**Product:** small robotic lawn mower for private gardens

**Who and why**
- Owners of lawns up to 250 m² who want the grass kept short without mowing it themselves. Larger robots cost too much for them and are awkward in narrow gardens.

**Use**
- Mows 250 m² several times over in a 10-hour day, unattended
- Cut 160 mm wide; height settable from 25 mm or less to 45 mm or more
- Climbs 20% slopes and drives along a 600 mm corridor
- 18 V battery, about 20 W while mowing, 1.1 hours per charge

**Size and mass**
- At most 580 mm long, 380 wide and 240 high; at most 7 kg

**Must work with**
- Our present boundary wire
- Our present charging station: 28 V, 1.3 A, on a 57 mm wide tongue with a contact on each side, its middle 146 mm above the ground

**Safety and environment**
- IEC 60335-2-107; blades at rest within 2 seconds of a stop or a lift
- A 12 mm finger pushed in from the side, level with the blades, must not reach them
- Stop control works with a slap from any side and stands a 200 N press; the top stands 150 N
- IPX5; lives outdoors all season, and visible colours must last in the sun

**Business**
- 40,000 a year
- Factory cost about €160, for a shop price near €500

**Maker**
- We run moulding, a tool room, plastic welding and final assembly. Regular suppliers cover castings, sheet metal, machining, springs, wire and tube, powder metal, rubber, foam, extrusions, fasteners, motors, batteries and electronics.

**Design reasoning**

**What the brief asks in numbers**

1. **Drive force.** At 6.1 kg the mower weighs 60 N. A 20% slope takes 60 × 0.196 = 12 N, and I allow 6 N for rolling in grass. That is 18 N, or 0.87 N m at each 97 mm wheel radius. If one wheel does all the work while turning, it needs 1.75 N m.
2. **Area.** 35 rpm on that radius gives 0.36 m/s. Times 0.16 m this is about 205 m² an hour, or 225 m² per charge. Three charges sweep the lawn 2.7 times and take 3 × (1.1 h + 2.1 Ah / 1.33 A) = 8 h of the 10-hour day, before the charger's taper.
3. **Worst load on the tail.** A 200 N press on the stop button, 196 mm behind the axle, puts about 165 N on a caster that has swung forward; the mower's own weight makes it about 180 N.
4. **Worst push.** About 84% of the weight should rest on the drive wheels (estimate). With a friction of 0.5 they push 25 N before they slip.

**Three wheels round one disc**

5. **Large drive wheels near the nose, one caster at the tail.** With the drive at the tail, a 76 mm caster would meet every root first instead of a 194 mm wheel. Two casters would add a second swivel. Three wheels always stand on the ground, so one sensor at the caster detects a lift of the tail; a tilt sensor covers a lifted nose only beyond the 11° of a 20% slope, so the nose needs a lift sensor of its own. Still to be worked out is whether the front rubber mounts stretch enough to show a lift, or the drive wheels must drop.
6. **The disc sits between axle and caster,** 105 mm behind the axle. The guard's edge is then 6 mm from the caster's sweep. The battery goes ahead of the axle to load the drive wheels.
7. **The station's tongue enters at the tail.** At the nose the back is only about 149 mm high, which leaves no room round a tongue at 146 mm. The mower reverses in.

**Driving and holding**

8. **Two bought 18 V brushless gearmotors,** 32 mm planetary, 169:1, 2 N m rated and 4.5 N m peak. They lie on one line with 36 mm between their ends, so the width limit holds without an extra gear stage. The gear's own bearings carry the wheel.
9. **A sintered stainless hub in each PP-GF30 wheel.** At 4.5 N m the shaft's 6 mm flat presses with about 140 MPa at its edge, too much for plastic. The hub's 19 mm hexagon spreads the torque, and its collar takes the nut's load past the web.

**Cutting, and setting the height by hand**

10. **Direct drive.** A 25 W motor turns the disc at 2,500 rpm. A belt would need a second pair of bearings. Three swinging blades of hardened 420 steel sweep 160 mm across their corners.
11. **The motor stands in an acetal cup that screws through a fixed drum.** A lead of 30 mm gives 20 to 50 mm in one turn, so the cable twists only half a turn each way. A knob on top would need a linkage and another seal through the roof; a height motor would cost more. The user turns the blade guard from below, and a ball detent clicks every 7.5 mm.
12. **The detent holds the motor's torque.** 11 N on a 96° notch gives 9.9 N at 37 mm, or 0.37 N m before friction. The disc's peak torque, driving or braking, and the unit's weight ask for 0.18 N m. The 0.19 N m left are about 2 N at the guard's rim, so grass or a root on one side may turn it; if trials show that, the plunger must be stiffer.
13. **The guard ends in a comb of 40 teeth,** 11 mm apart at the narrowest. A ring joins their tips 3 mm below the blades and leaves windows 7 mm high. The rounded tip of a 12 mm finger enters these by 6 − √(6² − 3.5²) = 1.1 mm and ends about 5 mm from the blades; between open teeth it would end less than 1 mm from them. The ring stands just outside the guard's rim, so the windows need no slides in the mould. At the lowest cut it runs 14 mm above the ground.

**Feeling a bump, a lift and a slap**

14. **The shell floats on four rubber mounts,** 60 N/mm in all. A 25 N push moves it 0.4 mm, which a magnet and a linear Hall sensor read through the sealed roof. At full speed the mower carries 0.4 J; the mounts alone would give 3.6 mm, and the wheel arch is only 4 mm from the lugs. Stops 1.5 mm behind the nose therefore catch the shell first. None catches it in reverse, where the wheels' push uses up the last 0.4 mm; that needs a rear stop or a slower reverse.
15. **The caster drops 6 mm when lifted.** Its spring pushes with 2.3 N. Even down a 25% slope the tail bears on it with about 2.8 N, so it stays up at steady speed.
16. **The stop button hinges 44 mm behind the middle of its crown,** so a downward slap from any side moves it. It needs 6 to 11 N and lands on two ramps. Two Hall sensors feed a latch that cuts all drives without the processor. It also switches brake resistors across the disc motor, set for 0.15 N m at full speed. The disc and its blades, 0.0002 kg m² at 262 rad/s, carry 0.052 N m s. The brake's torque falls with the speed and the bearings add 2 mN m (estimate), so the disc rests after 0.052 / 0.15 × ln(1 + 0.15 / 0.002) = 1.5 s. With 0.11 N m it would take 1.9 s, too little in hand.

**Keeping water out and colour in**

17. **A sealed chassis in two PP-GF30 halves** holds the motors, the main board and the sensor boards; battery and keypad board sit behind gaskets of their own. Sponge cord closes the joint, O-rings the motor mounts, and a lip seal each axle and the cup. A membrane vent evens out the pressure.
18. **ASA for the shell, top cover and wheel caps,** as it keeps its colour in the sun. The tail tucks in below its crease and would lock a one-piece shell on its mould core, so the tail band is moulded apart and bonded on.

**Power and cables**

19. Five 18650 cells give 18 V × 2.1 Ah = 38 Wh; the run needs 20 W × 1.1 h = 22 Wh.
20. The main board stands upright behind the battery. The rear looms lie in notched ribs, and no sensor or keypad plug fits a motor socket. The disc motor's leads have a loop for the height travel. Slack lets the lid be lifted and the pack be unplugged outside its bay.

**How it is made**

- Plastic pieces are injection moulded: 40,000 a year pays for the tools. The keypad is compression moulded.
- On moulded pieces, only fits that moulding cannot hold are machined: caster bore, the cup's seal track and the detent's thread.
- Blades and charging contacts are stamped, wheel hubs sintered, the disc hub turned, the caster stem bent from bar, blade screws headed, springs coiled, gaskets die-cut.
- Bought: motors, battery, bearings, bushes, seals, rubber mounts, magnets, connectors and standard screws.

**Order of assembly**

1. Bushes and skirt to the lower chassis; then cutting unit, gearmotors and caster.
2. Main board and sealing cord; sensor boards and charging contacts into the upper chassis; ten screws.
3. Panel with keypad, then the stop button.
4. Battery from below.
5. Shell with cover; then wheels, guard, disc and blades.

Blades, battery and wheels come off later without parting the chassis halves.

**Check against the brief**

| Target | Verdict |
|---|---|
| 250 m² a day | 2.7 passes by calculation, without the time for turns; real coverage to be tested |
| Cut 160 mm | Met in round numbers, 159.8 mm across the blade corners |
| Height 25 to 45 mm | Met, 20 to 50 in five settings |
| 20% slope | Torque met; grip on wet grass to be tested |
| 600 mm corridor | Met driving straight, 340 mm wide; to turn round on the spot it must first run at least 40 mm off the corridor's middle, as the tail swings on about 340 mm |
| 18 V, 20 W, 1.1 h | Pack energy met; power draw to be tested |
| 580 × 380 × 240 mm | Met, about 516 × 340 × 216 |
| 7 kg | Met, 6.1 kg |
| Boundary wire | Coil boards at both ends; to be tested |
| Station | Height met, port at 146 mm; the 57 mm tongue has 0.6 mm of play in its throat, so the tolerances have still to be added up; 36 W cover the charger's 28 W; docking to be tested |
| IEC 60335-2-107 | Missed as drawn, without the key and the nose's lift sensor named below; the rest to be tested |
| Blades stop in 2 s | Missed when the nose is lifted by less than 11°, or by less than 23° if it pointed down a 20% slope, as nothing senses that yet; otherwise about 1.5 s estimated; to be tested |
| 12 mm finger | Met by calculation, its rounded tip ends about 5 mm from the blades; to be tested, also in tall grass |
| Slap from any side; 200 N on the stop, 150 N on top | To be tested |
| IPX5, colour in the sun, a season outdoors | To be tested; the PC panel, PP skirt and PP wheels need UV-stabilised grades, not chosen yet |
| 40,000 a year | Processes chosen for it |
| €160 | Not costed, which must be done before release; hand-set height, direct disc drive and moulded structure serve it |

**Trade-offs I accept, and dangers I don't**

- The caster spring has only about 0.5 N in hand on a 25% slope. Braking there at more than about 0.2 m/s² uses it up and reports a false lift, so the mower must brake more gently or the spring be weaker.
- Lifting the mower by its stop button is not a rated load; the hinge eyes yield at roughly 140 N (estimate). The mower weighs 60 N, and a hand finds no hold for a jerk: the button stands less than 9 mm out of the back, narrows upward, and the gap round it is too narrow for a finger.
- A comb tooth that met a stone alone could bend and let a finger in, so the ring holds its tip too. A hard knock may still break either; to be tested.
- The user must reach under the mower to set the height or change blades, where a starting disc would cut the hand. The common supply of the motors needs a key that is pulled out first; in the battery's own lead it would leave the disc live in the station. A sealed place for it within reach from above, and leads for 5.6 A to the main board, have still to be worked out. The model below lacks this key and the lift sensor at the nose; each of them holds up its release.

design.py (build123d, millimetres) builds the pieces and their assembly, and ends with product, the parts list, where each made piece names the folder of its shop programs. Its other words: bodies: what moves as one, the first standing still; joins: how the copies of a body hold; joints: a tree, each at 0 in the pose drawn; holds_by: the pair that keeps a setting, or hand, or load; lifted: off the floor for this move; stops: copies that meet at the end of a range; couples: gears, screws, belts and cables; followers: pushed along until they touch; rolls: how it runs on the floor; springs: their two ends; cables: drawn only; order: each copy with the way it comes from, and how far; show: about six seconds of the product at work; along: threaded on before the wire is fixed; yearly: how many are made in a year; spec: the ratings, loads, sizes and flows of such a product; drives: what moves each axis; tools: tool points with their payload; unit: two parts of one bought reducer or screw. Part 1 of 3:

FILE: design.py
"""Three-wheeled robotic lawn mower for 250 m2: 18 V, 160 mm cut. The nose points to -x; the origin lies under the drive axle."""
import math
from bisect import bisect
from functools import cache
from itertools import accumulate

from build123d import *


# ---------------------------------------------------------------- skin
AXLE_Z = 97
CROWN = [(-180, 149, 12), (-120, 173, 13.5), (-50, 194, 15.5), (40, 206, 16.5), (120, 205.5, 15.5), (200, 198.5, 12.5), (270, 190, 9), (350, 178, 5.5)]  # x, height of the back, fall 100 mm to the side
HUMP = [(-180, 0), (-140, 3), (-100, 23), (-55, 47), (0, 53.5), (50, 38), (90, 12), (130, 1), (170, 0)]  # x, rise over the wheels
HUMP_FOOT, HUMP_TOP = 94, 161
PLAN = [(-176, 0, 5, 8), (-165, 60, 6, 8), (-139, 111, 7.5, 8), (-101, 153, 8, 7), (-59, 168, 9, 5), (0, 170, 9, 4), (60, 167.5, 10, 5), (119, 160, 10, 8), (189, 143, 10, 10),
        (260, 114, 10, 11), (311, 72, 9.5, 12), (333, 33, 9, 12), (339, 0, 8.5, 12)]  # widest line: x, y, lean of the wall above it, radius of the shoulder
AXLE_ROW = 5
COVER_PLAN = [(-159, 0), (-148, 58), (-120, 107), (-85, 141), (-50, 155), (0, 158.5), (55, 152), (110, 137), (170, 117), (232, 85), (263, 46), (273, 0)]
OVAL_PLAN = [(-83, 0), (-65, 44), (-21, 62.5), (40, 68), (123, 66), (185, 58), (218, 41), (232, 0)]
OPENING_PLAN = [(-55, 0), (-42, 33), (-9, 49.5), (50, 55.5), (121, 53.5), (175, 49), (211, 35), (223, 0)]
SKIN_WALL = 3.2
LEDGE_DROP, LEDGE_SCALE = 6.5, (0.75, 0.72)  # the shell's ledge runs on under the cover, to these shares of its length and width
COVER_LIP, COVER_EDGE_R = 5.3, 2.2
SURROUND_FLANGE, SURROUND_LIP, SEAM_GAP = 8, 8, 0.3
DIRECTOR_H = 0.4  # energy directors on surround and wheel trim, 90 degrees, drawn before they melt
NOSE_BELT, NOSE_BELT_FALL = (117, AXLE_Z), (108, 147)  # upper crease: heights, and the y between which it falls
NOSE_CREASE, NOSE_CREASE_FALL = (85, 66), (98, 140)
NOSE_HEM, NOSE_HEM_FALL = (55, 47), (100, 119)
SCOOP_DEPTH, SCOOP_FADE, NOSE_WALL, NOSE_DRAFT = 2.7, (98, 130), 4.4, 0.016
TAIL_BELT = [(0, AXLE_Z), (60, 98), (95, 105), (135, 121), (190, 131), (260, 139), (345, 143)]  # x, height of the crease along the tail
TAIL_HEM = [(105, 33), (117, 61), (139, 88), (170, 97), (200, 102), (270, 115), (345, 122)]
TAIL_TUCK = [(60, 0.07, 28), (105, 0.085, 28), (140, 0.17, 52), (200, 0.27, 88), (270, 0.38, 106), (345, 0.5, 115)]  # x, inward slope below the crease, height to which it is drawn
BAND_WALL, TONGUE_H, TONGUE_T, BOND_LINE = 2.3, 7, 1, 0.15  # shoulder and tongue give 6000 mm2 of bond
ARCH_R, ARCH_LIP = 101, 4.5
BRACE_TIP, BRACE_DRAFT, BRACE_FLARE, BRACE_ROOT = 1.3, 0.5, 0.8, 0.6  # webs under the ledge; their flared roots reach to this share of the wall
ARCH_BRACE_Y, CORNER_BRACE_X, BRACE_FOOT = 125, -108, 80  # they keep the nose off the wheel in a bump
ARCH_BRACE = [(-135, BRACE_FOOT), (-100, BRACE_FOOT), (-65, 128), (-35, 144), (40, 151), (120, 167)]  # x, height of its lower edge
WELL_BRACES, WELL_BRACE = (25, 100), [(0, 144), (70, 152)]  # from each rear mount's well to the wall: directions; distance, height of the lower edge
PORT_W, PORT_H, PORT_Z = 64, 22, 146  # charging port in the tail
PORT_SILL = (335.5, PORT_Z - PORT_H / 2)
SKIRT_BOTTOM, SKIRT_WALL, SKIRT_FOOT, SKIRT_LEG = 42, 3.2, 8.5, 12.5  # foot and leg are insets from the widest line
SKIRT_FRONT = (96, 112)  # x of its front edge, at the bottom and at the top
SCALLOPS, SCALLOP_FIRST, SCALLOP_PITCH, SCALLOP_DEPTH = 3, 264, 58, 9  # along the outline from the tail
SCALLOP_Z, SCALLOP_RISE, SCALLOP_RUN, SCALLOP_BANK = 54, 40, 17, 12

# ---------------------------------------------------------------- screws
SCREW_D, SCREW_L, PILOT, BOSS_D, CLEAR = 4.2, 13, 3.1, 8.4, 4.6
SMALL_D, SMALL_L, SMALL_PILOT, SMALL_BOSS, SMALL_CLEAR = 2.9, 9.5, 2.1, 6, 3.2
M3_CLEAR, M4_CLEAR, M8_CLEAR = 3.4, 4.5, 8.4
DRAFT, LAND = 0.75, 2.9  # a seat grips on a land without draft
SEAL_OVER, SEAL_LEAD = 0.3, 20  # DIN 3760: the seat has the nominal size and the rubber case stands over it; lead-ins in degrees
WELL_D, WELL_BORE, WELL_FLOOR = 14, 9.6, 2.8
COVER_SCREWS, COVER_BOSS_DEPTH = [(-126, 72), (120, 122), (240, 56)], 15
BUFFERS, BUFFER_D, BUFFER_H, BUFFER_PLATE, BUFFER_NUT = [(-102, 107), (205, 80)], 15, 15, 1.5, 6  # four rubber mounts, 60 N/mm in all, let the shell give way in a bump
BUFFER_EAR_R, GUSSET_T, GUSSET_H, GUSSET_SPAN = 10.5, 2.2, 18, 14  # two gussets under each mount's ear
BUMP_STOP, BUMP_STOP_ANGLE, BUMP_STOP_W = (-127.5, 115.5), 145, 10  # the front ears end 1.5 mm behind the shell's nose and stop it short of the wheels
MAGNET_D, MAGNET_H, MAGNET_SEAT, MAGNET_BOSS = 8, 3, 8.1, 11.4
BUMP_MAGNET_X, BUMP_MAGNET_Z = -119.5, 145  # tells the front sensor board that the shell was pushed

# ---------------------------------------------------------------- chassis
CHASSIS_PLAN = [(-138, 60, 22), (-72, 100, 30), (140, 100, 30), (190, 52, 30), (275, 42, 16)]  # corners and their radii
CHASSIS_WALL, CHASSIS_DRAFT, CHASSIS_EDGE_R = 3.5, 1.5, 7
FLOOR_Z, SEAM_Z, FLANGE_W = 66, 130, 7.5
CORD_D, GROOVE_W, GROOVE_H = 4.5, 5.2, 3  # sponge cord, squeezed by a third: about 50 N on each lug
EAR_Z, EAR_T = SEAM_Z - GROOVE_H, 3
STEP_X, STEP_Z = 196, 114  # the floor rises over the caster
LUGS = [(-150.5, 36), (-50, 112.5), (70, 112.5), (180, 79), (250, 57.5)]
SKIRT_SCREWS, SKIRT_WINDOW = [(160, 116), (272, 67)], 19
SKIRT_TOP = EAR_Z - EAR_T
LID_INSET, LID_LIP, LID_Z, LID_NOSE_Z, LID_RAMP = CHASSIS_WALL + 0.3, 3, 168, 141, (-100, -66)
RIB_T = 1.8
CLIP_XS, CLIP_Y, CLIP_TOP, CLIP_W, CLIP_DEPTH = (58, 122), 91.5, 126.5, 2.6, 9.5  # notched ribs that hold the looms
DUCT_D, DUCT_COLLAR = 18, 6
VENT, VENT_D = (191, -16), 8
BAY_X, BAY_L, BAY_W, BAY_R, BAY_TOP = -82, 74, 96, 4, 88  # for five 18650 cells side by side
BAY_SCREWS, BAY_PLUG, BAY_DUCT, BAY_DUCT_SIZE = [(-104, 61), (-60, 61)], (-51, -28), (-53, -28), (14.5, 19, 2)  # the pack's plug stands in the duct, latch forward, and comes out with it
HATCH_RIBS, HATCH_RIB_H = (-40, -22, 0, 22, 40), 8
BAY_GASKET_W, HATCH_T, FOAM_T, FOAM_ROOM, PAD_T, PAD_INSET = 5, 2.5, 3, 2, 8, 1.8
CELL_D, CELL_L, CELLS, PACK_L = 18.6, 65, 5, 73.1

# ---------------------------------------------------------------- drive wheels
WHEEL_Y, WHEEL_W, WHEEL_ANGLE = 131, 28, 33
RIM_R, RIM_IN, WHEEL_LUGS, LUG_T = 92, 88.4, 15, 2.6
WEB_Z, WEB_T, WHEEL_RIBS, HOOKS, HOOK_ARC, HOOK_LEAD = 12, 3.6, 10, 5, 12, 20
OUTER_RIB_R, OUTER_RIB_TOP = 84, 19  # the ribs under the cap end inside its skirt
CAP_R, CAP_TOP, CAP_DOME, CAP_WALL, CAP_SEAT, CAP_DISH = 87.5, 39, 352, 1.8, WEB_Z + WEB_T, 2.6
CAP_BARB, BARB_LAND, BARB_RAMP, BARB_Z = 0.7, 2.1, 0.4, CAP_SEAT + 3.5  # the skirt springs past the hooks; pushed on by hand and levered off hook by hook
LOBES, TRIM_R, TRIM_W, TRIM_PROUD = 5, 82.5, 5.2, 0.4
FINGER_TIP, FINGER_R, TRIM_TIP, TRIM_TIP_R, PEG_D = 44.5, 6.5, 32, 11.8, 3
DIRECTOR_R = 2.05  # a ring of energy director stands round each of the trim's pegs
HUB_AF, HUB_L, HUB_PRESS, HUB_COLLAR = 19, WEB_Z, 0.06, (14, WEB_T - 0.05)  # the collar carries the nut's load past the plastic web
SHAFT_NECK, SHAFT_D, SHAFT_FLAT, SHAFT_THREAD = 12, 10, 4, 15.5  # the nut draws the hub against the neck's shoulder
MOUNT_Y, MOUNT_T, MOUNT_SCREWS, SPIGOT_D, SPIGOT_L, COLLAR_D, ORING_CORD = 112, 3.5, (26, 19), 42, 7, 49, 2
GLAND_L = 3.2  # the mount's O-ring is squeezed by 25%
GEAR_FLANGE_D, GEAR_D, GEAR_L, GEAR_PCD, GEAR_PILOT, DRIVE_D, DRIVE_L = 37, 32, 44, 30, 16, 34, 50  # 32 mm planetary gear, 169:1
AXLE_SEAL, GEAR_RING = (SHAFT_NECK, 18, 5), (35, 1.5)  # the seal goes on over a sleeve; the ring is squeezed by 29%
GEAR_RATIO, PINION_Z, ROTOR_D = 169, -36, 15
BONDED_RING, BONDED_LIP = (4.1, 6.35, 1), (3.05, 4.1, 1.25)  # the gearbox's screws bear on the steel ring and squeeze the lip

# ---------------------------------------------------------------- cutting unit; heights of disc, guard and cup count from the blades
DISC_X, CUT_Z, CUT_TRAVEL = 105, 35, 30
BLADE_L, BLADE_W, BLADE_T, BLADE_R, BLADE_ROOT, BLADE_HOLE, BLADE_PIVOT, BLADE_BEVEL, BLADES = 35, 18, 0.6, 1, 12.5, 6, 57, 20, 3
SHOULDER_D, SHOULDER_L, BLADE_HEAD_D, BLADE_HEAD_H, BLADE_THREAD, BLADE_SLOT, RELIEF = 5.7, 1.2, 9.5, 2.6, 6, 1.2, (3.1, 1)
DISC_R, DISC_Z, DISC_T, DISC_RIB, DISC_PCD, INSERT_D, INSERT_L = 66, SHOULDER_L, 2.8, 3.5, 22, 5, 6
DISC_HUB_D, DISC_HUB_T, DISC_HUB_NECK, DISC_HUB_TOP, DISC_PILOT, SET_SCREW_Z = 30, 5, 16, 15.2, 10, 12
GUARD_R, GUARD_Z, GUARD_T, GUARD_RIM_Z, GUARD_HOLE, GUARD_SCREW_R = 86, 13.5, 2.5, 4, 42, 26.5
GUARD_GRIPS, GUARD_COMB_Z, GUARD_RING_H = 40, -3, 3  # the grips run on past the blades as a comb; a ring joins its tips and leaves windows 7 mm high, too low for a 12 mm finger
CUP_Z, CUP_R, CUP_WALL, CUP_FLOOR, CUP_TOP = GUARD_Z + GUARD_T, 35, 2.5, 3, 100
THREAD_H, THREAD_FLANK, THREAD_CREST, STARTS, THREAD_PLAY, CUP_FLATS = 2.5, 30, 1.8, 4, 0.3, 68.6
NOTCH_DEPTH, NOTCH_ANGLE = 1.4, 96  # holds 0.57 N m, against 0.18 from the disc's torque and the unit's weight
CUP_SEAL, CUP_LEAD = (2 * CUP_R, 85, 8), 2
SEAT_TOP = FLOOR_Z + CUP_SEAL[2] + 0.5 + CHASSIS_WALL
THREAD_Z = SEAT_TOP - CUT_Z + CUT_TRAVEL / 2  # the thread lands on the seal's seat at the lowest cut
DRUM_R, DRUM_WALL, DRUM_FOOT, DRUM_TOP, DRUM_SCREW_R, DRUM_LUG_Z, DRUM_LUG_ARC = 37.9, 2.5, 82, 122, 52.5, 114, 26
PLUNGER_D, PLUNGER_L, PLUNGER_BALL, PLUNGER_STROKE, PLUNGER_BOSS = 6, 14, 3.5, 1, 11
MOTOR_D, MOTOR_L, MOTOR_PCD, MOTOR_PILOT, MOTOR_SHAFT, MOTOR_FLAT, MOTOR_RING = 44, 48, 30, 18, 6, 2.5, (38, 1.5)

# ---------------------------------------------------------------- caster
CASTER_X, CASTER_R, CASTER_W, TRAIL, CASTER_SIDE, CASTER_DROP = 257, 38, 26, 20, 32, 6
STEM_D, STEM_BEND, STEM_KNEE_Z, STEM_END, STEM_THREAD = 8, 12, 86, 25, 13
TOWER_D, TOWER_FOOT, TOWER_TOP = 17, 106, 143
BUSH = (8, 12, 10, 16, 2)  # bore, outside, length, flange, its thickness; for a 12 H7 seat
STEM_TOP, STEM_TAP = TOWER_TOP + BUSH[4] + CASTER_DROP, 9
STEM_CAP = (16.6, 1.2, 24, 133)  # bore, wall, depth, height of its mouth: it closes the tower, so that no seal drags on the stem
DROP_D, DROP_WIRE, DROP_COILS, DROP_FREE = 19.4, 0.9, 4, 20  # adds 2.3 to 0.9 N to the caster's own 1.5 N; the tail bears on it with 8.2 N, and with 2.8 N down a 25% slope
DROP_L = STEP_Z - TOWER_FOOT + BUSH[4]
BEARING, BEARING_SPAN, PRESS = (8, 22, 7), 24, 0.08  # 608; moulded seats are so much smaller than their bearings
WASHER_T, ROLL_PIN, WIDE_WASHER, STOP_WASHER = 1.6, (2.5, 12), (M8_CLEAR, 24, 2), (4.3, 12, 1)
LIFT_MAGNET, SUNK_HEAD = (4.5, 15, 4), 8.96  # the countersink fixes its pole; 60 mT at the sensor on the ground and 25 mT dropped: 0.5 V

# ---------------------------------------------------------------- controls, boards and charging
PANEL_END, PANEL_GAP, PANEL_WALL, PANEL_Z = 174, (4, 1.5), 2.5, LID_Z + FOAM_ROOM  # gaps ahead and aside
PANEL_EDGE_R = 1.2
PANEL_FLANGE, PANEL_FLANGE_R, PANEL_SCREWS, PANEL_GASKET_W = (-61, 181, 62), 26, [(-10, 70), (140, 70)], 6  # the gasket stays on the flat of the roof
KEY_X, KEY_Z, KEY_R, KEY_DISH, KEY_PITCH, KEY_D, CENTRE_KEY_D = 123, 201.5, 36, 38, 22, 11, 17
KEY_FLANGE_R, KEY_BOARD_Z, KEY_BOARD, KEY_SCREW, TACT_H = 41, 191, 76, 33, 5
KEY_FLANGE_T, KEY_BEAD, KEY_FRAME_R, KEY_FRAME_H = 1.8, 0.8, (37.2, 40.4), 6  # flange and bead are squeezed from 2.6 to 2
KEY_PEGS, KEY_PEG_D, KEY_GAP = [(31, 17.5), (-31, -17.5)], 2, 0.25
KEY_SKIN, LAMP_R, LAMP_D, LAMP_SKIN = 1.6, 29, 3.5, 0.6  # the lamps shine through thin places
STOP_BASE, STOP_CROWN = (177, 216, 43, 34), (183, 209, 34, 22)  # front, back, half width, radius behind
STOP_BOTTOM, STOP_KNEE, STOP_TOP, STOP_WALL = 181, 198, 206, 2.6
STOP_RIB_Y, STOP_RIB_Z = 11, 193
STOP_PIVOT, STOP_SWING, STOP_PIN, STOP_LUG_Y, STOP_LUG_T = (240, 175.5), 6, (3, 68), 32.3, 4  # hinged far behind its crown, so that a slap from any side moves it
STOP_ARM_X, STOP_ARM_Y, STOP_ARM_Z, STOP_ARM_T, STOP_EYE_T = (184, 208), 28, 175, 2, 3.8  # the arms land on the roof between these x
STOP_HEEL = (255, 169.5, 174)  # its end, sole and top; it stands on the roof when released
STOP_MAGNET_X, STOP_MAGNET_Z, KNURL_PRESS = 206, 174, 0.02  # 10 mT at the sensors when released, 22 when pressed; the drives run only between 4.5 and 15
SPRING_X, SPRING_Z, SPRING_D, SPRING_WIRE, SPRING_COILS, SPRING_FREE = 192, 182, 8.5, 0.8, 8, 27
SPRING_L = STOP_TOP - STOP_WALL - SPRING_Z
PCB_T, PCB_R = 1.6, 2
MAIN_X, MAIN_Z, MAIN_W, MAIN_H, MAIN_SLOTS, SLOT_DEPTH = -31, 116, 150, 84, (-50, 0, 50), 4
GUIDE_TOP, GUIDE_LAP, GUIDE_T, GUIDE_DRAFT = 118, 2.5, 1.6, 0.5  # card guides hold the main board's top edge within 1.1 mm
SENSOR_L, SENSOR_W, SENSOR_SCREW, SENSOR_BOSS = 60, 60, (-7, 22), 3  # the Hall sensors face the roof
SENSOR_PEG, SENSOR_PEG_D, SENSOR_PLUG = (-16, 24), 2.5, (-7, 0)  # the peg lets the board on one way only
SENSORS = [(-97, LID_NOSE_Z - CHASSIS_WALL - SENSOR_BOSS), (231, LID_Z - CHASSIS_WALL - SENSOR_BOSS)]
XH8, PH6, PH5 = (8, 2.5, 5.8, 7, 10), (6, 2, 4.5, 6, 8), (5, 2, 4.5, 6, 8)  # JST sockets: ways, pitch, width, height, height when mated
VH3, VH2, VH_LATCH, VH_HOLE = (3, 3.96, 8.5, 9.4, 16.5), (2, 3.96, 8.5, 9.4, 16.5), 2, 1.7
MAIN_PLUGS = {"battery": (-60, 28), "charge": (-42, 28), "disc": (-2, 29), "keypad": (22, 29), "rear": (47, 31), "left": (-32, 12), "right": (32, 12), "front": (-56, 10)}  # on the board
KEY_PLUG = (-20, 19)
DUCT = (KEY_X + KEY_PLUG[0], KEY_PLUG[1])
HOLDER_X, HOLDER_L, HOLDER_W, HOLDER_WALL = 283, 34, 68, 2.2
CONTACT_T, CONTACT_W, CONTACT_R, CONTACT_SCREW_Y, CONTACT_TAB_Y, CONTACT_LEAF_Y = 0.3, 10, 1, 22, 13, 31
CONTACT_TAB, CONTACT_LEAF, CONTACT_LEAD, CONTACT_LEAN, CONTACT_FLARE = 9, 19.5, 13.5, 10, 40  # a 57 mm tongue bends each leaf 0.7 to 1.3 mm, with 4 to 8 N
THROAT_W, THROAT_L, THROAT_RIB = 57.6, 22, 6.5  # ribs above and below the leaves steer the tongue to the middle and limit their travel
GROMMET_HOLE, GROMMET_D, GROMMET_LIP, WIRE_D = 5, 8, 1.5, 2

UP = (Align.CENTER, Align.CENTER, Align.MIN)
DOWN = (Align.CENTER, Align.CENTER, Align.MAX)


# ================================================================ curves and lofts
def tan(degrees):
    return math.tan(math.radians(degrees))


def polar(r, degrees):
    return r * math.cos(math.radians(degrees)), r * math.sin(math.radians(degrees))


def both(points):
    """Each place on the left and on the right."""
    return [(x, side * y) for x, y in points for side in (-1, 1)]


def ease(v, start, end):
    u = min(max((v - start) / (end - start), 0), 1)
    return u * u * (3 - 2 * u)


def fall(levels, between, v):
    return levels[0] + (levels[1] - levels[0]) * ease(v, *between)


def curve(ts, vs, level_ends=False, level_at=None):
    """The cubic spline through the values vs at ts."""
    steps = [b - a for a, b in zip(ts, ts[1:])]
    rates = [(b - a) / h for a, b, h in zip(vs, vs[1:], steps)]
    slopes = [0.0] * len(ts)
    for _ in range(40):
        for i in range(1, len(steps)):
            p, q = steps[i - 1], steps[i]
            slopes[i] = (3 * (q * rates[i - 1] + p * rates[i]) - q * slopes[i - 1] - p * slopes[i + 1]) / (2 * (p + q)) * (i != level_at)
        if not level_ends:
            slopes[0], slopes[-1] = (3 * rates[0] - slopes[1]) / 2, (3 * rates[-1] - slopes[-2]) / 2

    def value(t):
        i = min(max(bisect(ts, t) - 1, 0), len(steps) - 1)
        h, u = steps[i], (t - ts[i]) / steps[i]
        return (1 + 2 * u) * (1 - u) ** 2 * vs[i] + u * (1 - u) ** 2 * h * slopes[i] + u * u * (3 - 2 * u) * vs[i + 1] + u * u * (u - 1) * h * slopes[i + 1]

    return value


def columns(rows, level_ends=False):
    ts, *rest = zip(*rows)
    return [curve(ts, vs, level_ends) for vs in rest]


class Outline:
    """A symmetric outline through half its points. u runs from 0 at the nose to 1 at the tail; beyond these lies the other side."""

    def __init__(self, rows, widest=None):
        run = [0, *accumulate(math.dist(a[:2], b[:2]) for a, b in zip(rows, rows[1:]))]
        self.length, self.knots = run[-1], [s / run[-1] for s in run]
        self.curves = [curve(self.knots, vs, k != 1, widest if k == 1 else None) for k, vs in enumerate(zip(*rows))]

    def row(self, u):
        half = abs(u) if u <= 1 else 2 - u
        x, y, *rest = (c(half) for c in self.curves)
        return x, y if 0 <= u <= 1 else -y, *rest

    def at(self, u, inset=0.0, z=0.0):
        a, p, b = (Vector(self.row(u + d)[:2]) for d in (-1e-7, 0, 1e-7))
        way = (b - a).normalized()
        return Vector(p.X + inset * round(way.Y, 5), p.Y - inset * round(way.X, 5), z)

    def where(self, x):
        low, high = 0.0, 1.0
        for _ in range(30):
            middle = (low + high) / 2
            low, high = (middle, high) if self.row(middle)[0] < x else (low, middle)
        return low


plan, cover_plan, oval_plan, opening_plan = Outline(PLAN, AXLE_ROW), Outline(COVER_PLAN), Outline(OVAL_PLAN), Outline(OPENING_PLAN)
(crown, camber), (hump,), (tail_belt,), (tail_tuck, tail_low) = columns(CROWN), columns(HUMP, True), columns(TAIL_BELT, True), columns(TAIL_TUCK)
AXLE_U = plan.knots[AXLE_ROW]


def spread(start, end, count):
    return [start + (end - start) * k / count for k in range(count + 1)]


def back(x, y):
    """Height of the mower's back: cover, surround and panel all lie in this surface."""
    return crown(x) - camber(x) * (y / 100) ** 2 + hump(min(max(x, HUMP[0][0]), HUMP[-1][0])) * ease(abs(y), HUMP_FOOT, HUMP_TOP)


def on_back(p, drop=0.0):
    return Vector(p.X, p.Y, back(p.X, p.Y) - drop)


def over_back(a, b, drop, count):
    return [on_back(a + (b - a) * f, drop) for f in spread(0, 1, count)]


def section(runs):
    """A closed section. A run of two points is a line, of three or four a Bezier curve, of more a spline; gaps are closed by lines."""
    edges = []
    for run, following in zip(runs, runs[1:] + runs[:1]):
        if len(run) > 4:
            edges.append(Edge.make_spline(run, parameters=spread(0, 1, len(run) - 1)))
        elif len(run) > 1:
            edges.append(Edge.make_bezier(*run) if len(run) > 2 else Edge.make_line(*run))
        if (run[-1] - following[0]).length > 1e-6:
            edges.append(Edge.make_line(run[-1], following[0]))
    return Wire(edges)


def lofted(runs_at, places):
    return Solid.make_loft([section(runs_at(u)) for u in places])


@cache
def under_back(drop, x0, x1, half, bottom):
    """All that lies more than drop under the back, within a box."""
    return lofted(lambda x: [over_back(Vector(x, -half), Vector(x, half), drop, round(half / 5)), [Vector(x, half, bottom), Vector(x, -half, bottom)]], spread(x0, x1, round((x1 - x0) / 14)))


def post(d, root, tip, at=(0, 0), draft=DRAFT):
    """A boss, or the core pin of a hole, along z: d at its tip and drafted towards its root."""
    return Solid.make_cone(d / 2 + abs(tip - root) * tan(draft), d / 2, abs(tip - root), Plane((*at, root), x_dir=(1, 0, 0), z_dir=(0, 0, tip - root)))


def rod(d, z0, z1, at=(0, 0)):
    return Solid.make_cylinder(d / 2, abs(z1 - z0), Plane((*at, min(z0, z1))))


def rib(a, b, root, tip, thickness=RIB_T, draft=DRAFT):
    """A drafted rib from a to b; thickness is that of its tip."""
    way, grow = Vector(b) - Vector(a), 2 * abs(tip - root) * tan(draft)
    planes = [Plane((Vector(a) + Vector(b)) / 2 + Vector(0, 0, z), x_dir=way, z_dir=(0, 0, 1)) for z in (root, tip)]
    return Solid.make_loft([Wire.make_rect(way.length + g, thickness + g, p) for g, p in zip((grow, 0), planes)], ruled=True)


def hanging(d, at, drop, tip):
    """A boss that hangs from the wall whose middle lies drop under the back."""
    x, y = at
    wall = Plane((x, y, back(x, y) - drop), z_dir=(back(x - 1, y) - back(x + 1, y), back(x, y - 1) - back(x, y + 1), 2))
    return post(d, back(x, y) + d, tip, at).split(wall, Keep.BOTTOM)


def across(points, half):
    """A side view of corners (x, z), drawn across the mower."""
    return Solid.extrude(Face(Wire.make_polygon([(x, -half, z) for x, z in points])), (0, 2 * half, 0))


def turned(points):
    """A profile of corners (r, z), revolved about z."""
    return Solid.revolve(Face(Wire.make_polygon([(r, 0, z) for r, z in points])), 360, Axis.Z)


def rounded_box(length, width, radius, root, tip, at=(0, 0), draft=CHASSIS_DRAFT):
    """A drafted block with round corners, of these sizes at its root."""
    with BuildPart() as block:
        with BuildSketch(Plane((*at, root), x_dir=(1, 0, 0), z_dir=(0, 0, tip - root))):
            RectangleRounded(length, width, radius)
        extrude(amount=abs(tip - root), taper=draft)
    return block.solid()


# ================================================================ shell, tail band, cover, surround, skirt
def belt(u):
    x, y = plan.row(u)[:2]
    return fall(NOSE_BELT, NOSE_BELT_FALL, abs(y)) if x < 0 else tail_belt(x)


def scoop(u):
    x, y = plan.row(u)[:2]
    return (1 - ease(abs(y), *SCOOP_FADE)) * (x < 0)


def ledge_edge(u):
    return Vector(*(v * scale for v, scale in zip(plan.row(u), LEDGE_SCALE)))


def shell_top(u, share):
    """Ledge, shoulder and wall down to the crease; share is 0 on the outside and 1 on the inside."""
    lean, radius = plan.row(u)[2:]
    wall, radius = share * SKIN_WALL, max(radius - share * SKIN_WALL, 2)
    corner, edge = on_back(plan.at(u, lean + wall), LEDGE_DROP + wall), ledge_edge(u)
    ledge = over_back(edge, corner + (edge - plan.at(u, lean + wall)).normalized() * radius, LEDGE_DROP + wall, 7)
    foot = wall + share * (NOSE_WALL - SKIN_WALL) * scoop(u)
    up = 1 - radius / (corner.Z - belt(u))
    knee = plan.at(u, foot + (lean + wall - foot) * (0.35 * up + 0.65 * up * up), corner.Z - radius)
    return [ledge, [ledge[-1], corner, knee], [knee, plan.at(u, foot + (lean + wall - foot) * 0.175 * up, (knee.Z + belt(u)) / 2), plan.at(u, foot, belt(u))]]


def nose_point(u, z, inset=0.0):
    return plan.at(u, inset - NOSE_DRAFT * (belt(u) - z), z)


def nose_hem(u):
    return fall(NOSE_HEM, NOSE_HEM_FALL, abs(plan.row(u)[1]))


def backwards(runs):
    return [run[::-1] for run in runs[::-1]]


def nose_section(u):
    levels, depth = (belt(u), fall(NOSE_CREASE, NOSE_CREASE_FALL, abs(plan.row(u)[1])), nose_hem(u) + 4), SCOOP_DEPTH * scoop(u)
    scoops = [[nose_point(u, top + (low - top) * f, depth * k) for f, k in ((0, 0), (0.15, 1.7), (0.55, 0.95), (1, 0))] for top, low in zip(levels, levels[1:])]
    hem = [nose_point(u, nose_hem(u)), nose_point(u, nose_hem(u), SKIN_WALL + (NOSE_WALL - SKIN_WALL) * scoop(u))]
    return [*shell_top(u, 0), *scoops, hem, *backwards(shell_top(u, 1))]


NOSE_PLACES, TAIL_PLACES, BAND_PLACES = spread(-AXLE_U, AXLE_U, 64), spread(AXLE_U, 2 - AXLE_U, 64), spread(plan.where(62), 2 - plan.where(62), 60)


def side_wall(x, z):
    """Half width of the shell at a point of its side."""
    u = plan.where(x)
    if z > belt(u):
        up = (z - belt(u)) / (shell_top(u, 0)[1][1].Z - belt(u))
        inset = plan.row(u)[2] * (0.35 * up + 0.65 * up * up)
    else:
        inset = (tail_tuck(x) if x > 0 else -NOSE_DRAFT) * (belt(u) - z)
    return plan.row(u)[1] - inset / (plan.at(u).Y - plan.at(u, 1).Y)


@cache
def arch(side):
    """The wheel's opening with its chamfered lip, out to the side."""
    def lip(angle):
        place = lambda r, y: Vector(polar(r, angle)[0], side * y, AXLE_Z + polar(r, angle)[1])
        edge, inner = (side_wall(polar(r, angle)[0], AXLE_Z + polar(r, angle)[1]) for r in (ARCH_R + ARCH_LIP, ARCH_R))
        rate = (edge - inner + 1.8) / ARCH_LIP
        return [[place(ARCH_R - 2, edge - rate * (ARCH_LIP + 2))], [place(ARCH_R + ARCH_LIP + 2, edge + 2 * rate)], [place(ARCH_R + ARCH_LIP + 2, 230)], [place(ARCH_R - 2, 230)]]

    opening = Solid.make_cylinder(ARCH_R, 95, Plane((0, side * 140, AXLE_Z), x_dir=(0, 0, -1), z_dir=(0, side, 0)))
    return opening.fuse(lofted(lip, spread(-46, 226, 34)))


def port():
    return Location((PLAN[-1][0] + 50, 0, PORT_Z), (0, 90, 0)) * rounded_box(PORT_H + 2, PORT_W + 2, 8, 0, -76, draft=DRAFT)


def shell_wells():
    """Wells for the cover's bosses and for the screws of the rubber mounts: place and height of the floor."""
    return [(p, round(back(*p)) - COVER_BOSS_DEPTH) for p in both(COVER_SCREWS)] + [(p, EAR_Z + BUFFER_H + WELL_FLOOR) for p in both(BUFFERS)]


def brace(start, angle, hem):
    """A drafted web that stands from its lower edge up through the shell; hem holds distances from start and heights."""
    top = max(height for _, height, _ in CROWN)
    corners = lambda z: [(side * (BRACE_TIP / 2 + (h - z) * tan(BRACE_DRAFT)), h) for side, h in ((-1, z), (1, z), (1, top), (-1, top))]
    return Location(start, angle) * Solid.make_loft([Wire.make_polygon([(s, y, h) for y, h in corners(z)]) for s, z in hem], ruled=True)


def room_section(u):
    """All that lies under the ledge and inside the wall."""
    ledge, *wall = shell_top(u, BRACE_ROOT)
    return [ledge, *wall, [nose_point(u, NOSE_HEM[0], BRACE_ROOT * SKIN_WALL)], [Vector(ledge[0].X, ledge[0].Y, NOSE_HEM[0])]]


def shell_braces():
    """A web inside each wheel, a web from it to the nose's corner, and two at each rear mount."""
    room, corner = lofted(room_section, spread(0.15, 0.9, 48)), [(y, BRACE_FOOT + 2) for y in (ARCH_BRACE_Y, PLAN[AXLE_ROW][1])]
    webs = [brace((0, ARCH_BRACE_Y), 0, ARCH_BRACE), brace((CORNER_BRACE_X, 0), 90, corner), *(brace(BUFFERS[1], a, WELL_BRACE) for a in WELL_BRACES)]
    left = [(web & room).solid() for web in webs]
    return left + [web.mirror(Plane.XZ) for web in left]


@cache
def shell_blank():
    with BuildPart() as blank:
        add(lofted(nose_section, NOSE_PLACES))
        add(lofted(lambda u: [*shell_top(u, 0), *backwards(shell_top(u, 1))], TAIL_PLACES))
        add([hanging(WELL_D, p, LEDGE_DROP + SKIN_WALL / 2, z - WELL_FLOOR) for p, z in shell_wells()])
        add(shell_braces())
        chamfer([e for e in blank.edges(Select.NEW) if e.length > 2 * BRACE_TIP], BRACE_FLARE)
        add([post(WELL_BORE, back(*p) + 5, z, p) for p, z in shell_wells()], mode=Mode.SUBTRACT)
        add([rod(CLEAR, z - 5, z + 1, p) for p, z in shell_wells()], mode=Mode.SUBTRACT)
    return blank.part


def make_shell():
    with BuildPart() as shell:
        add(shell_blank())
        add([arch(-1), arch(1), port()], mode=Mode.SUBTRACT)
    return shell.part


def band_section(u):
    """From the outer corner down, across the lower edge, up inside and over the tongue that laps inside the shell."""
    x, top = plan.row(u)[0], belt(u)
    tuck, root, up = tail_tuck(x) * (top - tail_low(x)), SKIN_WALL + BOND_LINE, TONGUE_H / (shell_top(u, 1)[1][1].Z - top)
    tip = root + plan.row(u)[2] * (0.35 * up + 0.65 * up * up)  # it leans with the shell's wall
    corners = [(0, top), (tuck, tail_low(x)), (tuck + BAND_WALL, tail_low(x)), (tip + 0.2 + TONGUE_T, top - 4), (tip + TONGUE_T, top + TONGUE_H), (tip, top + TONGUE_H), (root, top)]
    return [[plan.at(u, *c)] for c in corners]


def tail_hem():
    """All that lies under the band's lower edge."""
    line = [Vector(x, -200, z) for x, z in TAIL_HEM]
    corners = [line[-1], Vector(line[-1].X, -200, 0), Vector(40, -200, 0), Vector(40, -200, line[0].Z), line[0]]
    return Solid.extrude(Face(Wire([Edge.make_spline(line), *(Edge.make_line(a, b) for a, b in zip(corners, corners[1:]))])), (0, 400, 0))


def make_tail_band():
    # the part of the shell that tucks in is a moulding of its own, bonded on at the crease
    with BuildPart() as band:
        add(lofted(band_section, BAND_PLACES))
        x, z = PORT_SILL
        add(across([(x - 2.5, z - 2.2), (x, z - 2), (x, z + 0.5), (x - 2.5, z + 0.5)], 8))
        add([tail_hem(), arch(-1), arch(1), port()], mode=Mode.SUBTRACT)
    return band.part


def cover_section(u):
    inner, r = oval_plan.at(u, -SEAM_GAP), COVER_EDGE_R
    edge = lambda inset, drop: on_back(cover_plan.at(u, inset), drop)
    top = over_back(oval_plan.at(u, -SEAM_GAP - 0.8), cover_plan.at(u, r), 0, 11)
    return [[on_back(inner, 0.8), on_back(inner), top[0]], top, [top[-1], edge(0, 0), edge(0, r)], [edge(0.1, COVER_LIP), edge(2, COVER_LIP)],
            over_back(cover_plan.at(u, 2.3), oval_plan.at(u, -SEAM_GAP - 0.05), SKIN_WALL, 11)]


def make_top_cover():
    with BuildPart() as cover:
        add(lofted(cover_section, spread(0, 1, 48)))
        mirror(about=Plane.XZ)
        for p, z in shell_wells()[: 2 * len(COVER_SCREWS)]:  # screwed from below
            add(hanging(BOSS_D - 0.4, p, SKIN_WALL / 2, z))
            add(post(PILOT, z, z + SCREW_L - WELL_FLOOR + 1, p), mode=Mode.SUBTRACT)
        seat = (BUMP_MAGNET_X, 0)
        add(hanging(MAGNET_BOSS, seat, SKIN_WALL / 2, BUMP_MAGNET_Z))
        add([rod(MAGNET_SEAT, BUMP_MAGNET_Z, BUMP_MAGNET_Z + MAGNET_H, seat), post(MAGNET_D - 1.6, BUMP_MAGNET_Z, back(*seat) - SKIN_WALL - 0.6, seat)], mode=Mode.SUBTRACT)
    return cover.part


def surround_section(u):
    inner = lambda inset, drop: on_back(opening_plan.at(u, -inset), drop)
    outer = lambda inset, drop: on_back(oval_plan.at(u, inset), drop)
    top, under, weld = over_back(opening_plan.at(u, -1), oval_plan.at(u, 0.6), 0, 4), SKIN_WALL + 2.5, SKIN_WALL + 0.04 + DIRECTOR_H
    ridge = -SURROUND_FLANGE / 2
    flange = [[outer(-0.06, weld), outer(ridge + DIRECTOR_H, weld)], [outer(ridge, weld - DIRECTOR_H)], [outer(ridge - DIRECTOR_H, weld), outer(-SURROUND_FLANGE, weld)]]
    return [[inner(0, 1), inner(0, 0), top[0]], top, [top[-1], outer(0, 0), outer(0, 0.6)], *flange,
            over_back(oval_plan.at(u, -SURROUND_FLANGE - 0.05), oval_plan.at(u, 1.9), under, 4), over_back(oval_plan.at(u, 2.1), opening_plan.at(u, -2.1), 2.3, 4),
            [inner(1.7, SURROUND_LIP), inner(-0.15, SURROUND_LIP)]]


def make_surround():
    with BuildPart() as surround:
        add(lofted(surround_section, spread(0, 1, 36)))
        mirror(about=Plane.XZ)
    return surround.part


def scallops(s, z):
    """How deep the skirt is scooped, s from the tail: each ridge sweeps down and back, and runs out along the foot."""
    depth = 0
    for k in range(SCALLOPS):
        aft = SCALLOP_FIRST - k * SCALLOP_PITCH - s
        rise = SCALLOP_RISE * math.exp(-aft / SCALLOP_RUN)
        inside = (z - SCALLOP_Z - rise) / math.hypot(1, rise / SCALLOP_RUN)
        depth += SCALLOP_DEPTH * ease(inside, -1, SCALLOP_BANK) * (1 - ease(aft, 15, 110) * (1 if k < SCALLOPS - 1 else 0.2))
    return depth


@cache
def skirt_body(wall):
    """The skirt as a solid; with wall, the room inside it."""
    def level(z):
        inset = lambda s: fall((SKIRT_FOOT, SKIRT_LEG), (205, 275), s) + (z - SKIRT_BOTTOM) * tan(2.5) + scallops(s, z + wall * 0.4) + wall
        points = [plan.at(1 - s / plan.length, inset(s), z) for s in spread(0, 336, 84)]
        return [[*points[:0:-1], *(Vector(p.X, -p.Y, z) for p in points)]]

    return lofted(level, spread(SKIRT_BOTTOM - 12 - wall, SKIRT_TOP - wall, 25))


def skirt_front(wall):
    """All that lies ahead of the skirt's mudguards."""
    (low, high), rise = (x + wall for x in SKIRT_FRONT), SKIRT_TOP - SKIRT_BOTTOM
    return across([(2 * low - high, SKIRT_BOTTOM - rise), (2 * high - low, SKIRT_TOP + rise), (0, SKIRT_TOP + rise), (0, SKIRT_BOTTOM - rise)], 250)


def skirt_room(wall):
    return skirt_body(wall).cut(skirt_front(wall))


def skirt_mouth(top):
    """The opening between the mudguards."""
    half = lambda z: CHASSIS_PLAN[1][1] + SKIRT_WINDOW + 0.4 + (SKIRT_TOP - z) * tan(2)
    return Solid.extrude(Face(Wire.make_polygon([(0, -half(0), 0), (0, half(0), 0), (0, half(top), top), (0, -half(top), top)])), (SKIRT_FRONT[1] + 12, 0, 0))


def skirt_windows():
    """The top's opening for the chassis, notches for the gussets of the rear rubber mounts, and the pilot holes."""
    high, low = SKIRT_TOP + 2, SKIRT_TOP - SKIRT_WALL - 2
    return [chassis_prism(SKIRT_WINDOW, high, low), *(ear_place(p)[0] * rib((-20, 0), (7, 0), high, low, GUSSET_SPAN + GUSSET_T + 3) for p in both(BUFFERS[1:])),
            *(post(PILOT, SKIRT_TOP + 2, SKIRT_TOP - SCREW_L + 2, p) for p in both(SKIRT_SCREWS))]


def skirt_bosses():
    return [post(BOSS_D, SKIRT_TOP - 1, SKIRT_TOP - SCREW_L, p) for p in both(SKIRT_SCREWS)]


def make_skirt():
    with BuildPart() as skirt:
        add(skirt_body(0))
        add(skirt_room(SKIRT_WALL), mode=Mode.SUBTRACT)
        split(bisect_by=Plane.XY.offset(SKIRT_BOTTOM))
        add([skirt_front(0), skirt_mouth(SKIRT_TOP - SKIRT_WALL)], mode=Mode.SUBTRACT)
        add(skirt_bosses())
        add(skirt_windows(), mode=Mode.SUBTRACT)
    return skirt.part


# ================================================================ chassis
@cache
def chassis_face(grow):
    corners = [*CHASSIS_PLAN, *((x, -y, r) for x, y, r in CHASSIS_PLAN[::-1])]
    with BuildSketch() as outline:
        Polygon(*[c[:2] for c in corners[::-1]], align=None)
        for x, y, r in corners:
            fillet(outline.vertices().sort_by_distance((x, y, 0))[0], r)
        if grow:
            offset(amount=grow)
    return outline.face()


def chassis_prism(grow, root, tip, draft=0.0):
    """The chassis' outline, grown by so much at the root and drafted towards the tip."""
    face = chassis_face(grow).moved(Location((0, 0, root)))
    if not draft:
        return Solid.extrude(face, (0, 0, tip - root))
    with BuildPart() as prism:
        extrude(face if face.normal_at().Z * (tip - root) > 0 else -face, amount=abs(tip - root), taper=draft)
    return prism.solid()


def tub_body(wall):
    """The lower chassis as a solid; with wall, the room inside it."""
    with BuildPart() as body:
        add(chassis_prism(-wall, SEAM_Z, FLOOR_Z + wall, CHASSIS_DRAFT))
        fillet(body.edges().group_by(Axis.Z)[0], CHASSIS_EDGE_R - wall)
        step = STEP_X - wall
        add(across([(step - 1.4, FLOOR_Z - 6), (step, STEP_Z + wall), (300, STEP_Z + wall), (300, FLOOR_Z - 6)], 120), mode=Mode.SUBTRACT)
        add(rounded_box(BAY_L + 2 * wall + 1.2, BAY_W + 2 * wall + 1.2, BAY_R + wall, FLOOR_Z - 1, BAY_TOP + wall, (BAY_X, 0)), mode=Mode.SUBTRACT)
        seat = FLOOR_Z + CUP_SEAL[2] + 0.5
        r = CUP_SEAL[1] / 2 + wall
        mouth = [(r + 0.1 + 2.5 * tan(SEAL_LEAD), FLOOR_Z - 1), (r + 0.1, FLOOR_Z + 1.5)]
        with Locations((DISC_X, 0)):
            add(post(2 * r, FLOOR_Z - 1, seat + wall) if wall else turned([(0, FLOOR_Z - 1), *mouth, (r, seat - LAND), (r, seat), (0, seat)]), mode=Mode.SUBTRACT)
    return body.solid()


def axle_place(side, y):
    """z points out along the drive axle, y points up."""
    return Plane((0, side * y, AXLE_Z), x_dir=(-side, 0, 0), z_dir=(0, side, 0)).location


def mount_screws():
    return [(i * MOUNT_SCREWS[0], k * MOUNT_SCREWS[1]) for i in (-1, 1) for k in (-1, 1)]


def drum_screws(x=0):
    return [(x + dx, y) for dx, y in (polar(DRUM_SCREW_R, a) for a in range(45, 360, 90))]


def bay_screws():
    return both(BAY_SCREWS)


def ears(places, radius, z, thickness, anchor):
    """Flat lugs from the chassis' rim, anchor out from its outline, to each place."""
    rim = chassis_face(anchor).outer_wire()
    with BuildSketch(Plane.XY.offset(z)) as lugs:
        for place in places:
            root = rim.distance_to_with_closest_points(Vertex(*place, 0))[1]
            way = Vector(place) - root
            with Locations(Location(place, math.degrees(math.atan2(way.Y, way.X)))):
                Circle(radius)
                Polygon((0, radius), (-way.length - 3, radius + 3), (-way.length - 3, -radius - 3), (0, -radius), align=None)
        add(chassis_face(anchor), mode=Mode.SUBTRACT)
    return [Solid.extrude(f, (0, 0, thickness)) for f in lugs.sketch.faces()]


def ear_place(place):
    """At a rubber mount, with x pointing away from the chassis' wall; and the distance to that wall."""
    way = Vector(place) - chassis_face(0).outer_wire().distance_to_with_closest_points(Vertex(*place, 0))[1]
    return Location(place, math.degrees(math.atan2(way.Y, way.X))), way.length


def gussets(place):
    """Two webs from the chassis' wall to the tip of an ear."""
    where, reach = ear_place(place)
    slope = Plane((5, 0, SKIRT_TOP - 2), z_dir=(2 - GUSSET_H, 0, reach + 5))
    return [where * rib((-reach - 14, y), (5, y), SKIRT_TOP + 1, SKIRT_TOP - GUSSET_H, GUSSET_T).split(slope) for y in (-GUSSET_SPAN / 2, GUSSET_SPAN / 2)]

def bump_stop(side):
    """A front mount's ear runs on to a flat face that the shell's nose lands on."""
    way, face, ear = Vector(polar(1, BUMP_STOP_ANGLE + 90)), Vector(BUMP_STOP), Vector(BUFFERS[0])
    corners = [face + way * BUMP_STOP_W / 2, face - way * BUMP_STOP_W / 2, ear - way * (BUFFER_EAR_R - 1), ear + way * (BUFFER_EAR_R - 1)]
    return Solid.extrude(Face(Wire.make_polygon([(p.X, side * p.Y, SKIRT_TOP) for p in corners])), (0, 0, EAR_T))


def buffer_pocket(place):
    """A flared ring that centres the plate of a rubber mount."""
    r = BUFFER_D / 2 - 0.2
    corners = [(r, -1), (BUFFER_EAR_R - 0.3, -1), (BUFFER_EAR_R - 0.5, 2.6), (r + 1.8, 2.6), (r + 0.05, 1)]
    return turned(corners).moved(Location((*place, EAR_Z)))


def card_guide(side):
    """An upright channel for one end of the main board."""
    middle, root = MAIN_X + PCB_T / 2, FLOOR_Z + CHASSIS_WALL - 1
    play = 0.1 + (GUIDE_TOP - MAIN_Z + MAIN_H / 2) * tan(GUIDE_DRAFT)
    half, end = PCB_T / 2 + play + GUIDE_T / 2, side * (MAIN_W / 2 + 0.1 + play + GUIDE_T / 2)
    cheeks = [rib((middle + dx, side * (MAIN_W / 2 - GUIDE_LAP)), (middle + dx, end), root, GUIDE_TOP, GUIDE_T, GUIDE_DRAFT) for dx in (-half, half)]
    guide = rib((middle - half - 3, end), (middle + half + 3, end), root, GUIDE_TOP, GUIDE_T, GUIDE_DRAFT).fuse(*cheeks)
    return guide.cut(across([(middle, GUIDE_TOP - 5), (middle + 1.2 * half, GUIDE_TOP + 1), (middle - 1.2 * half, GUIDE_TOP + 1)], abs(end) - GUIDE_T / 2 - 0.1))


def slotted_rib(y, root, tip):
    """A rib whose funnelled notch takes an edge of the main board."""
    way, half = math.copysign(1, tip - root), PCB_T / 2 + 0.1
    notch = [(-half, -SLOT_DEPTH), (half, -SLOT_DEPTH), (half + 0.05, -2), (half + 3, 0.5), (-half - 3, 0.5), (-half - 0.05, -2)]
    middle = MAIN_X + PCB_T / 2
    return rib((middle - 6, y), (middle + 6, y), root, tip).cut(across([(middle + dx, tip + way * dz) for dx, dz in notch], 120))


def loom_clip(place):
    """A rib on the side wall, notched at its top for a loom."""
    x, y = place
    side, wall = math.copysign(1, y), CHASSIS_PLAN[1][1] - CHASSIS_WALL + 0.3
    notch = rib((x - 4, y), (x + 4, y), CLIP_TOP + 1, CLIP_TOP - CLIP_DEPTH, CLIP_W)
    return rib((x, y - side * 4), (x, side * wall), FLOOR_Z + CHASSIS_WALL - 1, CLIP_TOP, 1.4).cut(notch)


def make_lower_chassis():
    floor, wall_y, gland = FLOOR_Z + CHASSIS_WALL, CHASSIS_PLAN[1][1] - 3, SPIGOT_D / 2 + 0.75 * ORING_CORD
    with BuildPart() as tub:
        add(tub_body(0))
        rim = chassis_prism(FLANGE_W, SKIRT_TOP + 0.2, SEAM_Z)  # drafted underneath, with the groove for the cord on top
        under = rim.faces().sort_by(Axis.Z)[0]
        add(rim.chamfer(FLANGE_W + 1, 0.4, under.edges(), under))
        add(chassis_prism(GROOVE_W, EAR_Z, SEAM_Z).cut(chassis_prism(0.1, EAR_Z, SEAM_Z)), mode=Mode.SUBTRACT)
        add(ears(both(BUFFERS), BUFFER_EAR_R, SKIRT_TOP, EAR_T, -1) + ears(both(SKIRT_SCREWS), 6.5, SKIRT_TOP, EAR_T, GROOVE_W + 0.5))
        add([bump_stop(side) for side in (-1, 1)])
        add([solid for p in both(BUFFERS) for solid in (*gussets(p), buffer_pocket(p))])
        add(ears(both(LUGS), BOSS_D / 2 + 0.6, EAR_Z, GROOVE_H, GROOVE_W + 1))
        add([post(BOSS_D, EAR_Z, SEAM_Z - SCREW_L, p) for p in both(LUGS)])
        for side in (-1, 1):  # seats of the motor mounts
            with Locations(axle_place(side, MOUNT_Y)):
                add([post(COLLAR_D, wall_y - MOUNT_Y, 0), *(post(BOSS_D, wall_y - MOUNT_Y, 0, p) for p in mount_screws())])
        add(tub_body(CHASSIS_WALL), mode=Mode.SUBTRACT)
        for side in (-1, 1):
            with Locations(axle_place(side, MOUNT_Y)):
                add([post(SPIGOT_D + 0.1, 0, -20), turned([(0, 0), (gland + 0.4, 0), (gland, -0.8), (gland, -GLAND_L), (0, -GLAND_L)]), *(post(PILOT, 0, -SCREW_L, p) for p in mount_screws())], mode=Mode.SUBTRACT)
        add(turned([(DRUM_R + DRUM_WALL + 0.7, SEAT_TOP - 1), (DRUM_R + DRUM_WALL + 3.2, SEAT_TOP - 1), (DRUM_R + DRUM_WALL + 3.1, DRUM_FOOT), (DRUM_R + DRUM_WALL + 0.8, DRUM_FOOT)]).moved(Location((DISC_X, 0))))
        add([post(BOSS_D, floor - 1, DRUM_FOOT, p) for p in drum_screws(DISC_X)] + [post(BOSS_D, floor - 1, FLOOR_Z + SCREW_L + 1, p) for p in bay_screws()])
        add([rib(*((DISC_X + dx, y) for dx, y in (polar(r, a) for r in (CUP_SEAL[1] / 2 + 2, 82))), floor - 1, floor + 5) for a in range(0, 360, 30) if a != 180])
        add([slotted_rib(y, floor - 1, MAIN_Z - MAIN_H / 2 + SLOT_DEPTH) for y in MAIN_SLOTS])
        add([card_guide(side) for side in (-1, 1)])
        add([rib((-12, y), (12, y), floor - 1, AXLE_Z - GEAR_FLANGE_D / 2 - 0.5) for _, y in both([(0, 30), (0, 70)])])
        add([loom_clip(p) for p in both([(x, CLIP_Y) for x in CLIP_XS])])
        add([post(TOWER_D, STEP_Z + 1, tip, (CASTER_X, 0)) for tip in (TOWER_FOOT, TOWER_TOP)])
        add([rib(*((CASTER_X + dx, y) for dx, y in (polar(r, a) for r in (BUSH[1] / 2 + 2, 14))), STEP_Z + 1, STEM_CAP[3]) for a in (90, 180, 270)])  # the stem's cap seats on these ribs
        add(rod(BUSH[1], TOWER_FOOT, TOWER_TOP, (CASTER_X, 0)), mode=Mode.SUBTRACT)  # one reamed bore keeps the swivel's bushes in line
        add([rod(2 * CUP_R + 0.6, FLOOR_Z, DRUM_FOOT, (DISC_X, 0)), rounded_box(*BAY_DUCT_SIZE, BAY_TOP - 1, BAY_TOP + 4, BAY_DUCT, 0)], mode=Mode.SUBTRACT)
        add([post(PILOT, SEAM_Z, SEAM_Z - SCREW_L + 2, p) for p in both(LUGS)] + [post(PILOT, DRUM_FOOT, DRUM_FOOT - SCREW_L + 2, p) for p in drum_screws(DISC_X)], mode=Mode.SUBTRACT)
        add([post(PILOT, FLOOR_Z, FLOOR_Z + SCREW_L - 2, p) for p in bay_screws()] + [rod(CLEAR, SKIRT_TOP, EAR_Z, p) for p in both(BUFFERS + SKIRT_SCREWS)], mode=Mode.SUBTRACT)
    return tub.part


def lid_body(wall, bottom=SEAM_Z - LID_LIP):
    """The upper chassis as a solid, low under the nose; with wall, the room inside it."""
    low, high, shift = LID_NOSE_Z - wall, LID_Z - wall, wall / 3
    with BuildPart() as body:
        add(chassis_prism(-LID_INSET - wall, bottom, high, CHASSIS_DRAFT))
        fillet(body.edges().group_by(Axis.Z)[-1], CHASSIS_EDGE_R - wall)
        add(across([(-150, low), (LID_RAMP[0] + shift, low), (LID_RAMP[1] + shift, high), (LID_RAMP[1] + shift, high + 5), (-150, high + 5)], 120), mode=Mode.SUBTRACT)
    return body.solid()


def rear_wall(z=PORT_Z):
    return CHASSIS_PLAN[-1][0] - LID_INSET - (z - SEAM_Z + LID_LIP) * tan(CHASSIS_DRAFT)


def port_place(x):
    """z points back through the charging port, x points down."""
    return Location((x, 0, PORT_Z), (0, 90, 0))


def sensor_screws():
    return [((x + dx, y), z) for x, z in SENSORS for dx, y in both([SENSOR_SCREW])]


def stop_swung(x, z):
    """Where a point of the stop button lies when this is pressed."""
    r, angle = math.dist((x, z), STOP_PIVOT), math.degrees(math.atan2(z - STOP_PIVOT[1], x - STOP_PIVOT[0]))
    return tuple(p + d for p, d in zip(STOP_PIVOT, polar(r, angle + STOP_SWING)))


def stop_seats(side):
    """On the roof: the lug of the stop button's hinge, the pad under its heel, and the ramp on which its arm lands."""
    (x, z), y, (heel, sole, _) = STOP_PIVOT, side * STOP_ARM_Y, STOP_HEEL
    (x0, z0), (x1, z1) = (stop_swung(end, STOP_ARM_Z) for end in STOP_ARM_X)
    ramp = rib((x0, y), (x1, y), LID_Z - 1, z1 + 1, 3).split(Plane((x0, y, z0), z_dir=(z1 - z0, 0, x0 - x1)))
    return [rib((x - 4.5, side * STOP_LUG_Y), (x + 4.5, side * STOP_LUG_Y), LID_Z - 2, z + 4.5, STOP_LUG_T), rib((heel - 4, y), (heel, y), LID_Z - 1, sole, 4), ramp]


def make_upper_chassis():
    roof = LID_Z - CHASSIS_WALL
    with BuildPart() as lid:
        add(lid_body(0))
        add(chassis_prism(FLANGE_W, SEAM_Z, SEAM_Z + CHASSIS_WALL))
        add(ears(both(LUGS), BOSS_D / 2 + 0.6, SEAM_Z, CHASSIS_WALL, GROOVE_W))
        with Locations(port_place(HOLDER_X)):
            add([post(BOSS_D, rear_wall() - HOLDER_X - 2, 0, p) for p in both([(0, CONTACT_SCREW_Y)])])
        add(lid_body(CHASSIS_WALL), mode=Mode.SUBTRACT)
        with Locations(port_place(HOLDER_X)):
            add([post(PILOT, 0, rear_wall() - HOLDER_X + 1, p) for p in both([(0, CONTACT_SCREW_Y)])], mode=Mode.SUBTRACT)
            add([rod(GROMMET_HOLE, 0, rear_wall() - HOLDER_X - 4, p) for p in both([(0, CONTACT_TAB_Y)])], mode=Mode.SUBTRACT)
        add([post(BOSS_D, roof + 1, LID_Z - SCREW_L + 1, p) for p in both(PANEL_SCREWS)] + [post(SMALL_BOSS, z + SENSOR_BOSS + 1, z + tip, p) for p, z in sensor_screws() for tip in (0, SMALL_L + 1)])
        add([slotted_rib(y, roof + 1, MAIN_Z + MAIN_H / 2 - SLOT_DEPTH + 0.5) for y in MAIN_SLOTS])
        add([rib((x, -half), (x, half), roof + 1, roof - 3) for x, half in ((10, 88), (170, 46))] + [rib((-20, y), (170, y), roof + 1, roof - 3) for y in (-46, 46)])
        add([post(SPRING_D + 0.4, LID_Z - 1, SPRING_Z, (SPRING_X, 0)), post(SPRING_D - 2 * SPRING_WIRE - 0.5, SPRING_Z, SPRING_Z + 3, (SPRING_X, 0))])
        with BuildSketch(Plane.XY.offset(LID_Z)):  # a lip locates the panel's gasket
            add(panel_flange(-0.6 - PANEL_GASKET_W))
            add(panel_flange(-2.2 - PANEL_GASKET_W), mode=Mode.SUBTRACT)
        extrude(amount=FOAM_ROOM - 0.4)
        add(post(DUCT_D + 4, LID_Z - 1, LID_Z + DUCT_COLLAR, DUCT))  # keeps water on the roof out of the duct
        add([post(SENSOR_PEG_D, z + SENSOR_BOSS + 1, z - PCB_T - 1, (x + SENSOR_PEG[0], SENSOR_PEG[1])) for x, z in SENSORS])
        add(stop_seats(-1) + stop_seats(1))
        with Locations(Location((STOP_PIVOT[0], 0, STOP_PIVOT[1]), (90, 0, 0))):
            Cylinder((STOP_PIN[0] - KNURL_PRESS) / 2, 2 * STOP_BASE[2], mode=Mode.SUBTRACT)
        add([post(PILOT, LID_Z, LID_Z - SCREW_L + 3, p) for p in both(PANEL_SCREWS)] + [post(SMALL_PILOT, z, z + SMALL_L - 1, p) for p, z in sensor_screws()], mode=Mode.SUBTRACT)
        add([post(3.4, roof, SPRING_Z + 1, (SPRING_X, 0)), post(DUCT_D, roof, LID_Z + DUCT_COLLAR, DUCT), rod(VENT_D, roof, LID_Z, VENT)], mode=Mode.SUBTRACT)
        add([rod(CLEAR, SEAM_Z, SEAM_Z + CHASSIS_WALL, p) for p in both(LUGS)], mode=Mode.SUBTRACT)
    return lid.part


def make_chassis_seal():
    path = chassis_face(GROOVE_W / 2).outer_wire()
    with BuildPart() as seal:
        with BuildSketch(Plane(path @ 0, z_dir=path % 0)):
            Circle(CORD_D / 2)
        sweep(path=path)
    return seal.part


def bay_sizes(grow):
    return BAY_L + 2 * grow, BAY_W + 2 * grow, BAY_R + grow


def bay_outline(grow):
    with BuildSketch() as outline:
        RectangleRounded(*bay_sizes(grow))
    return outline.face()
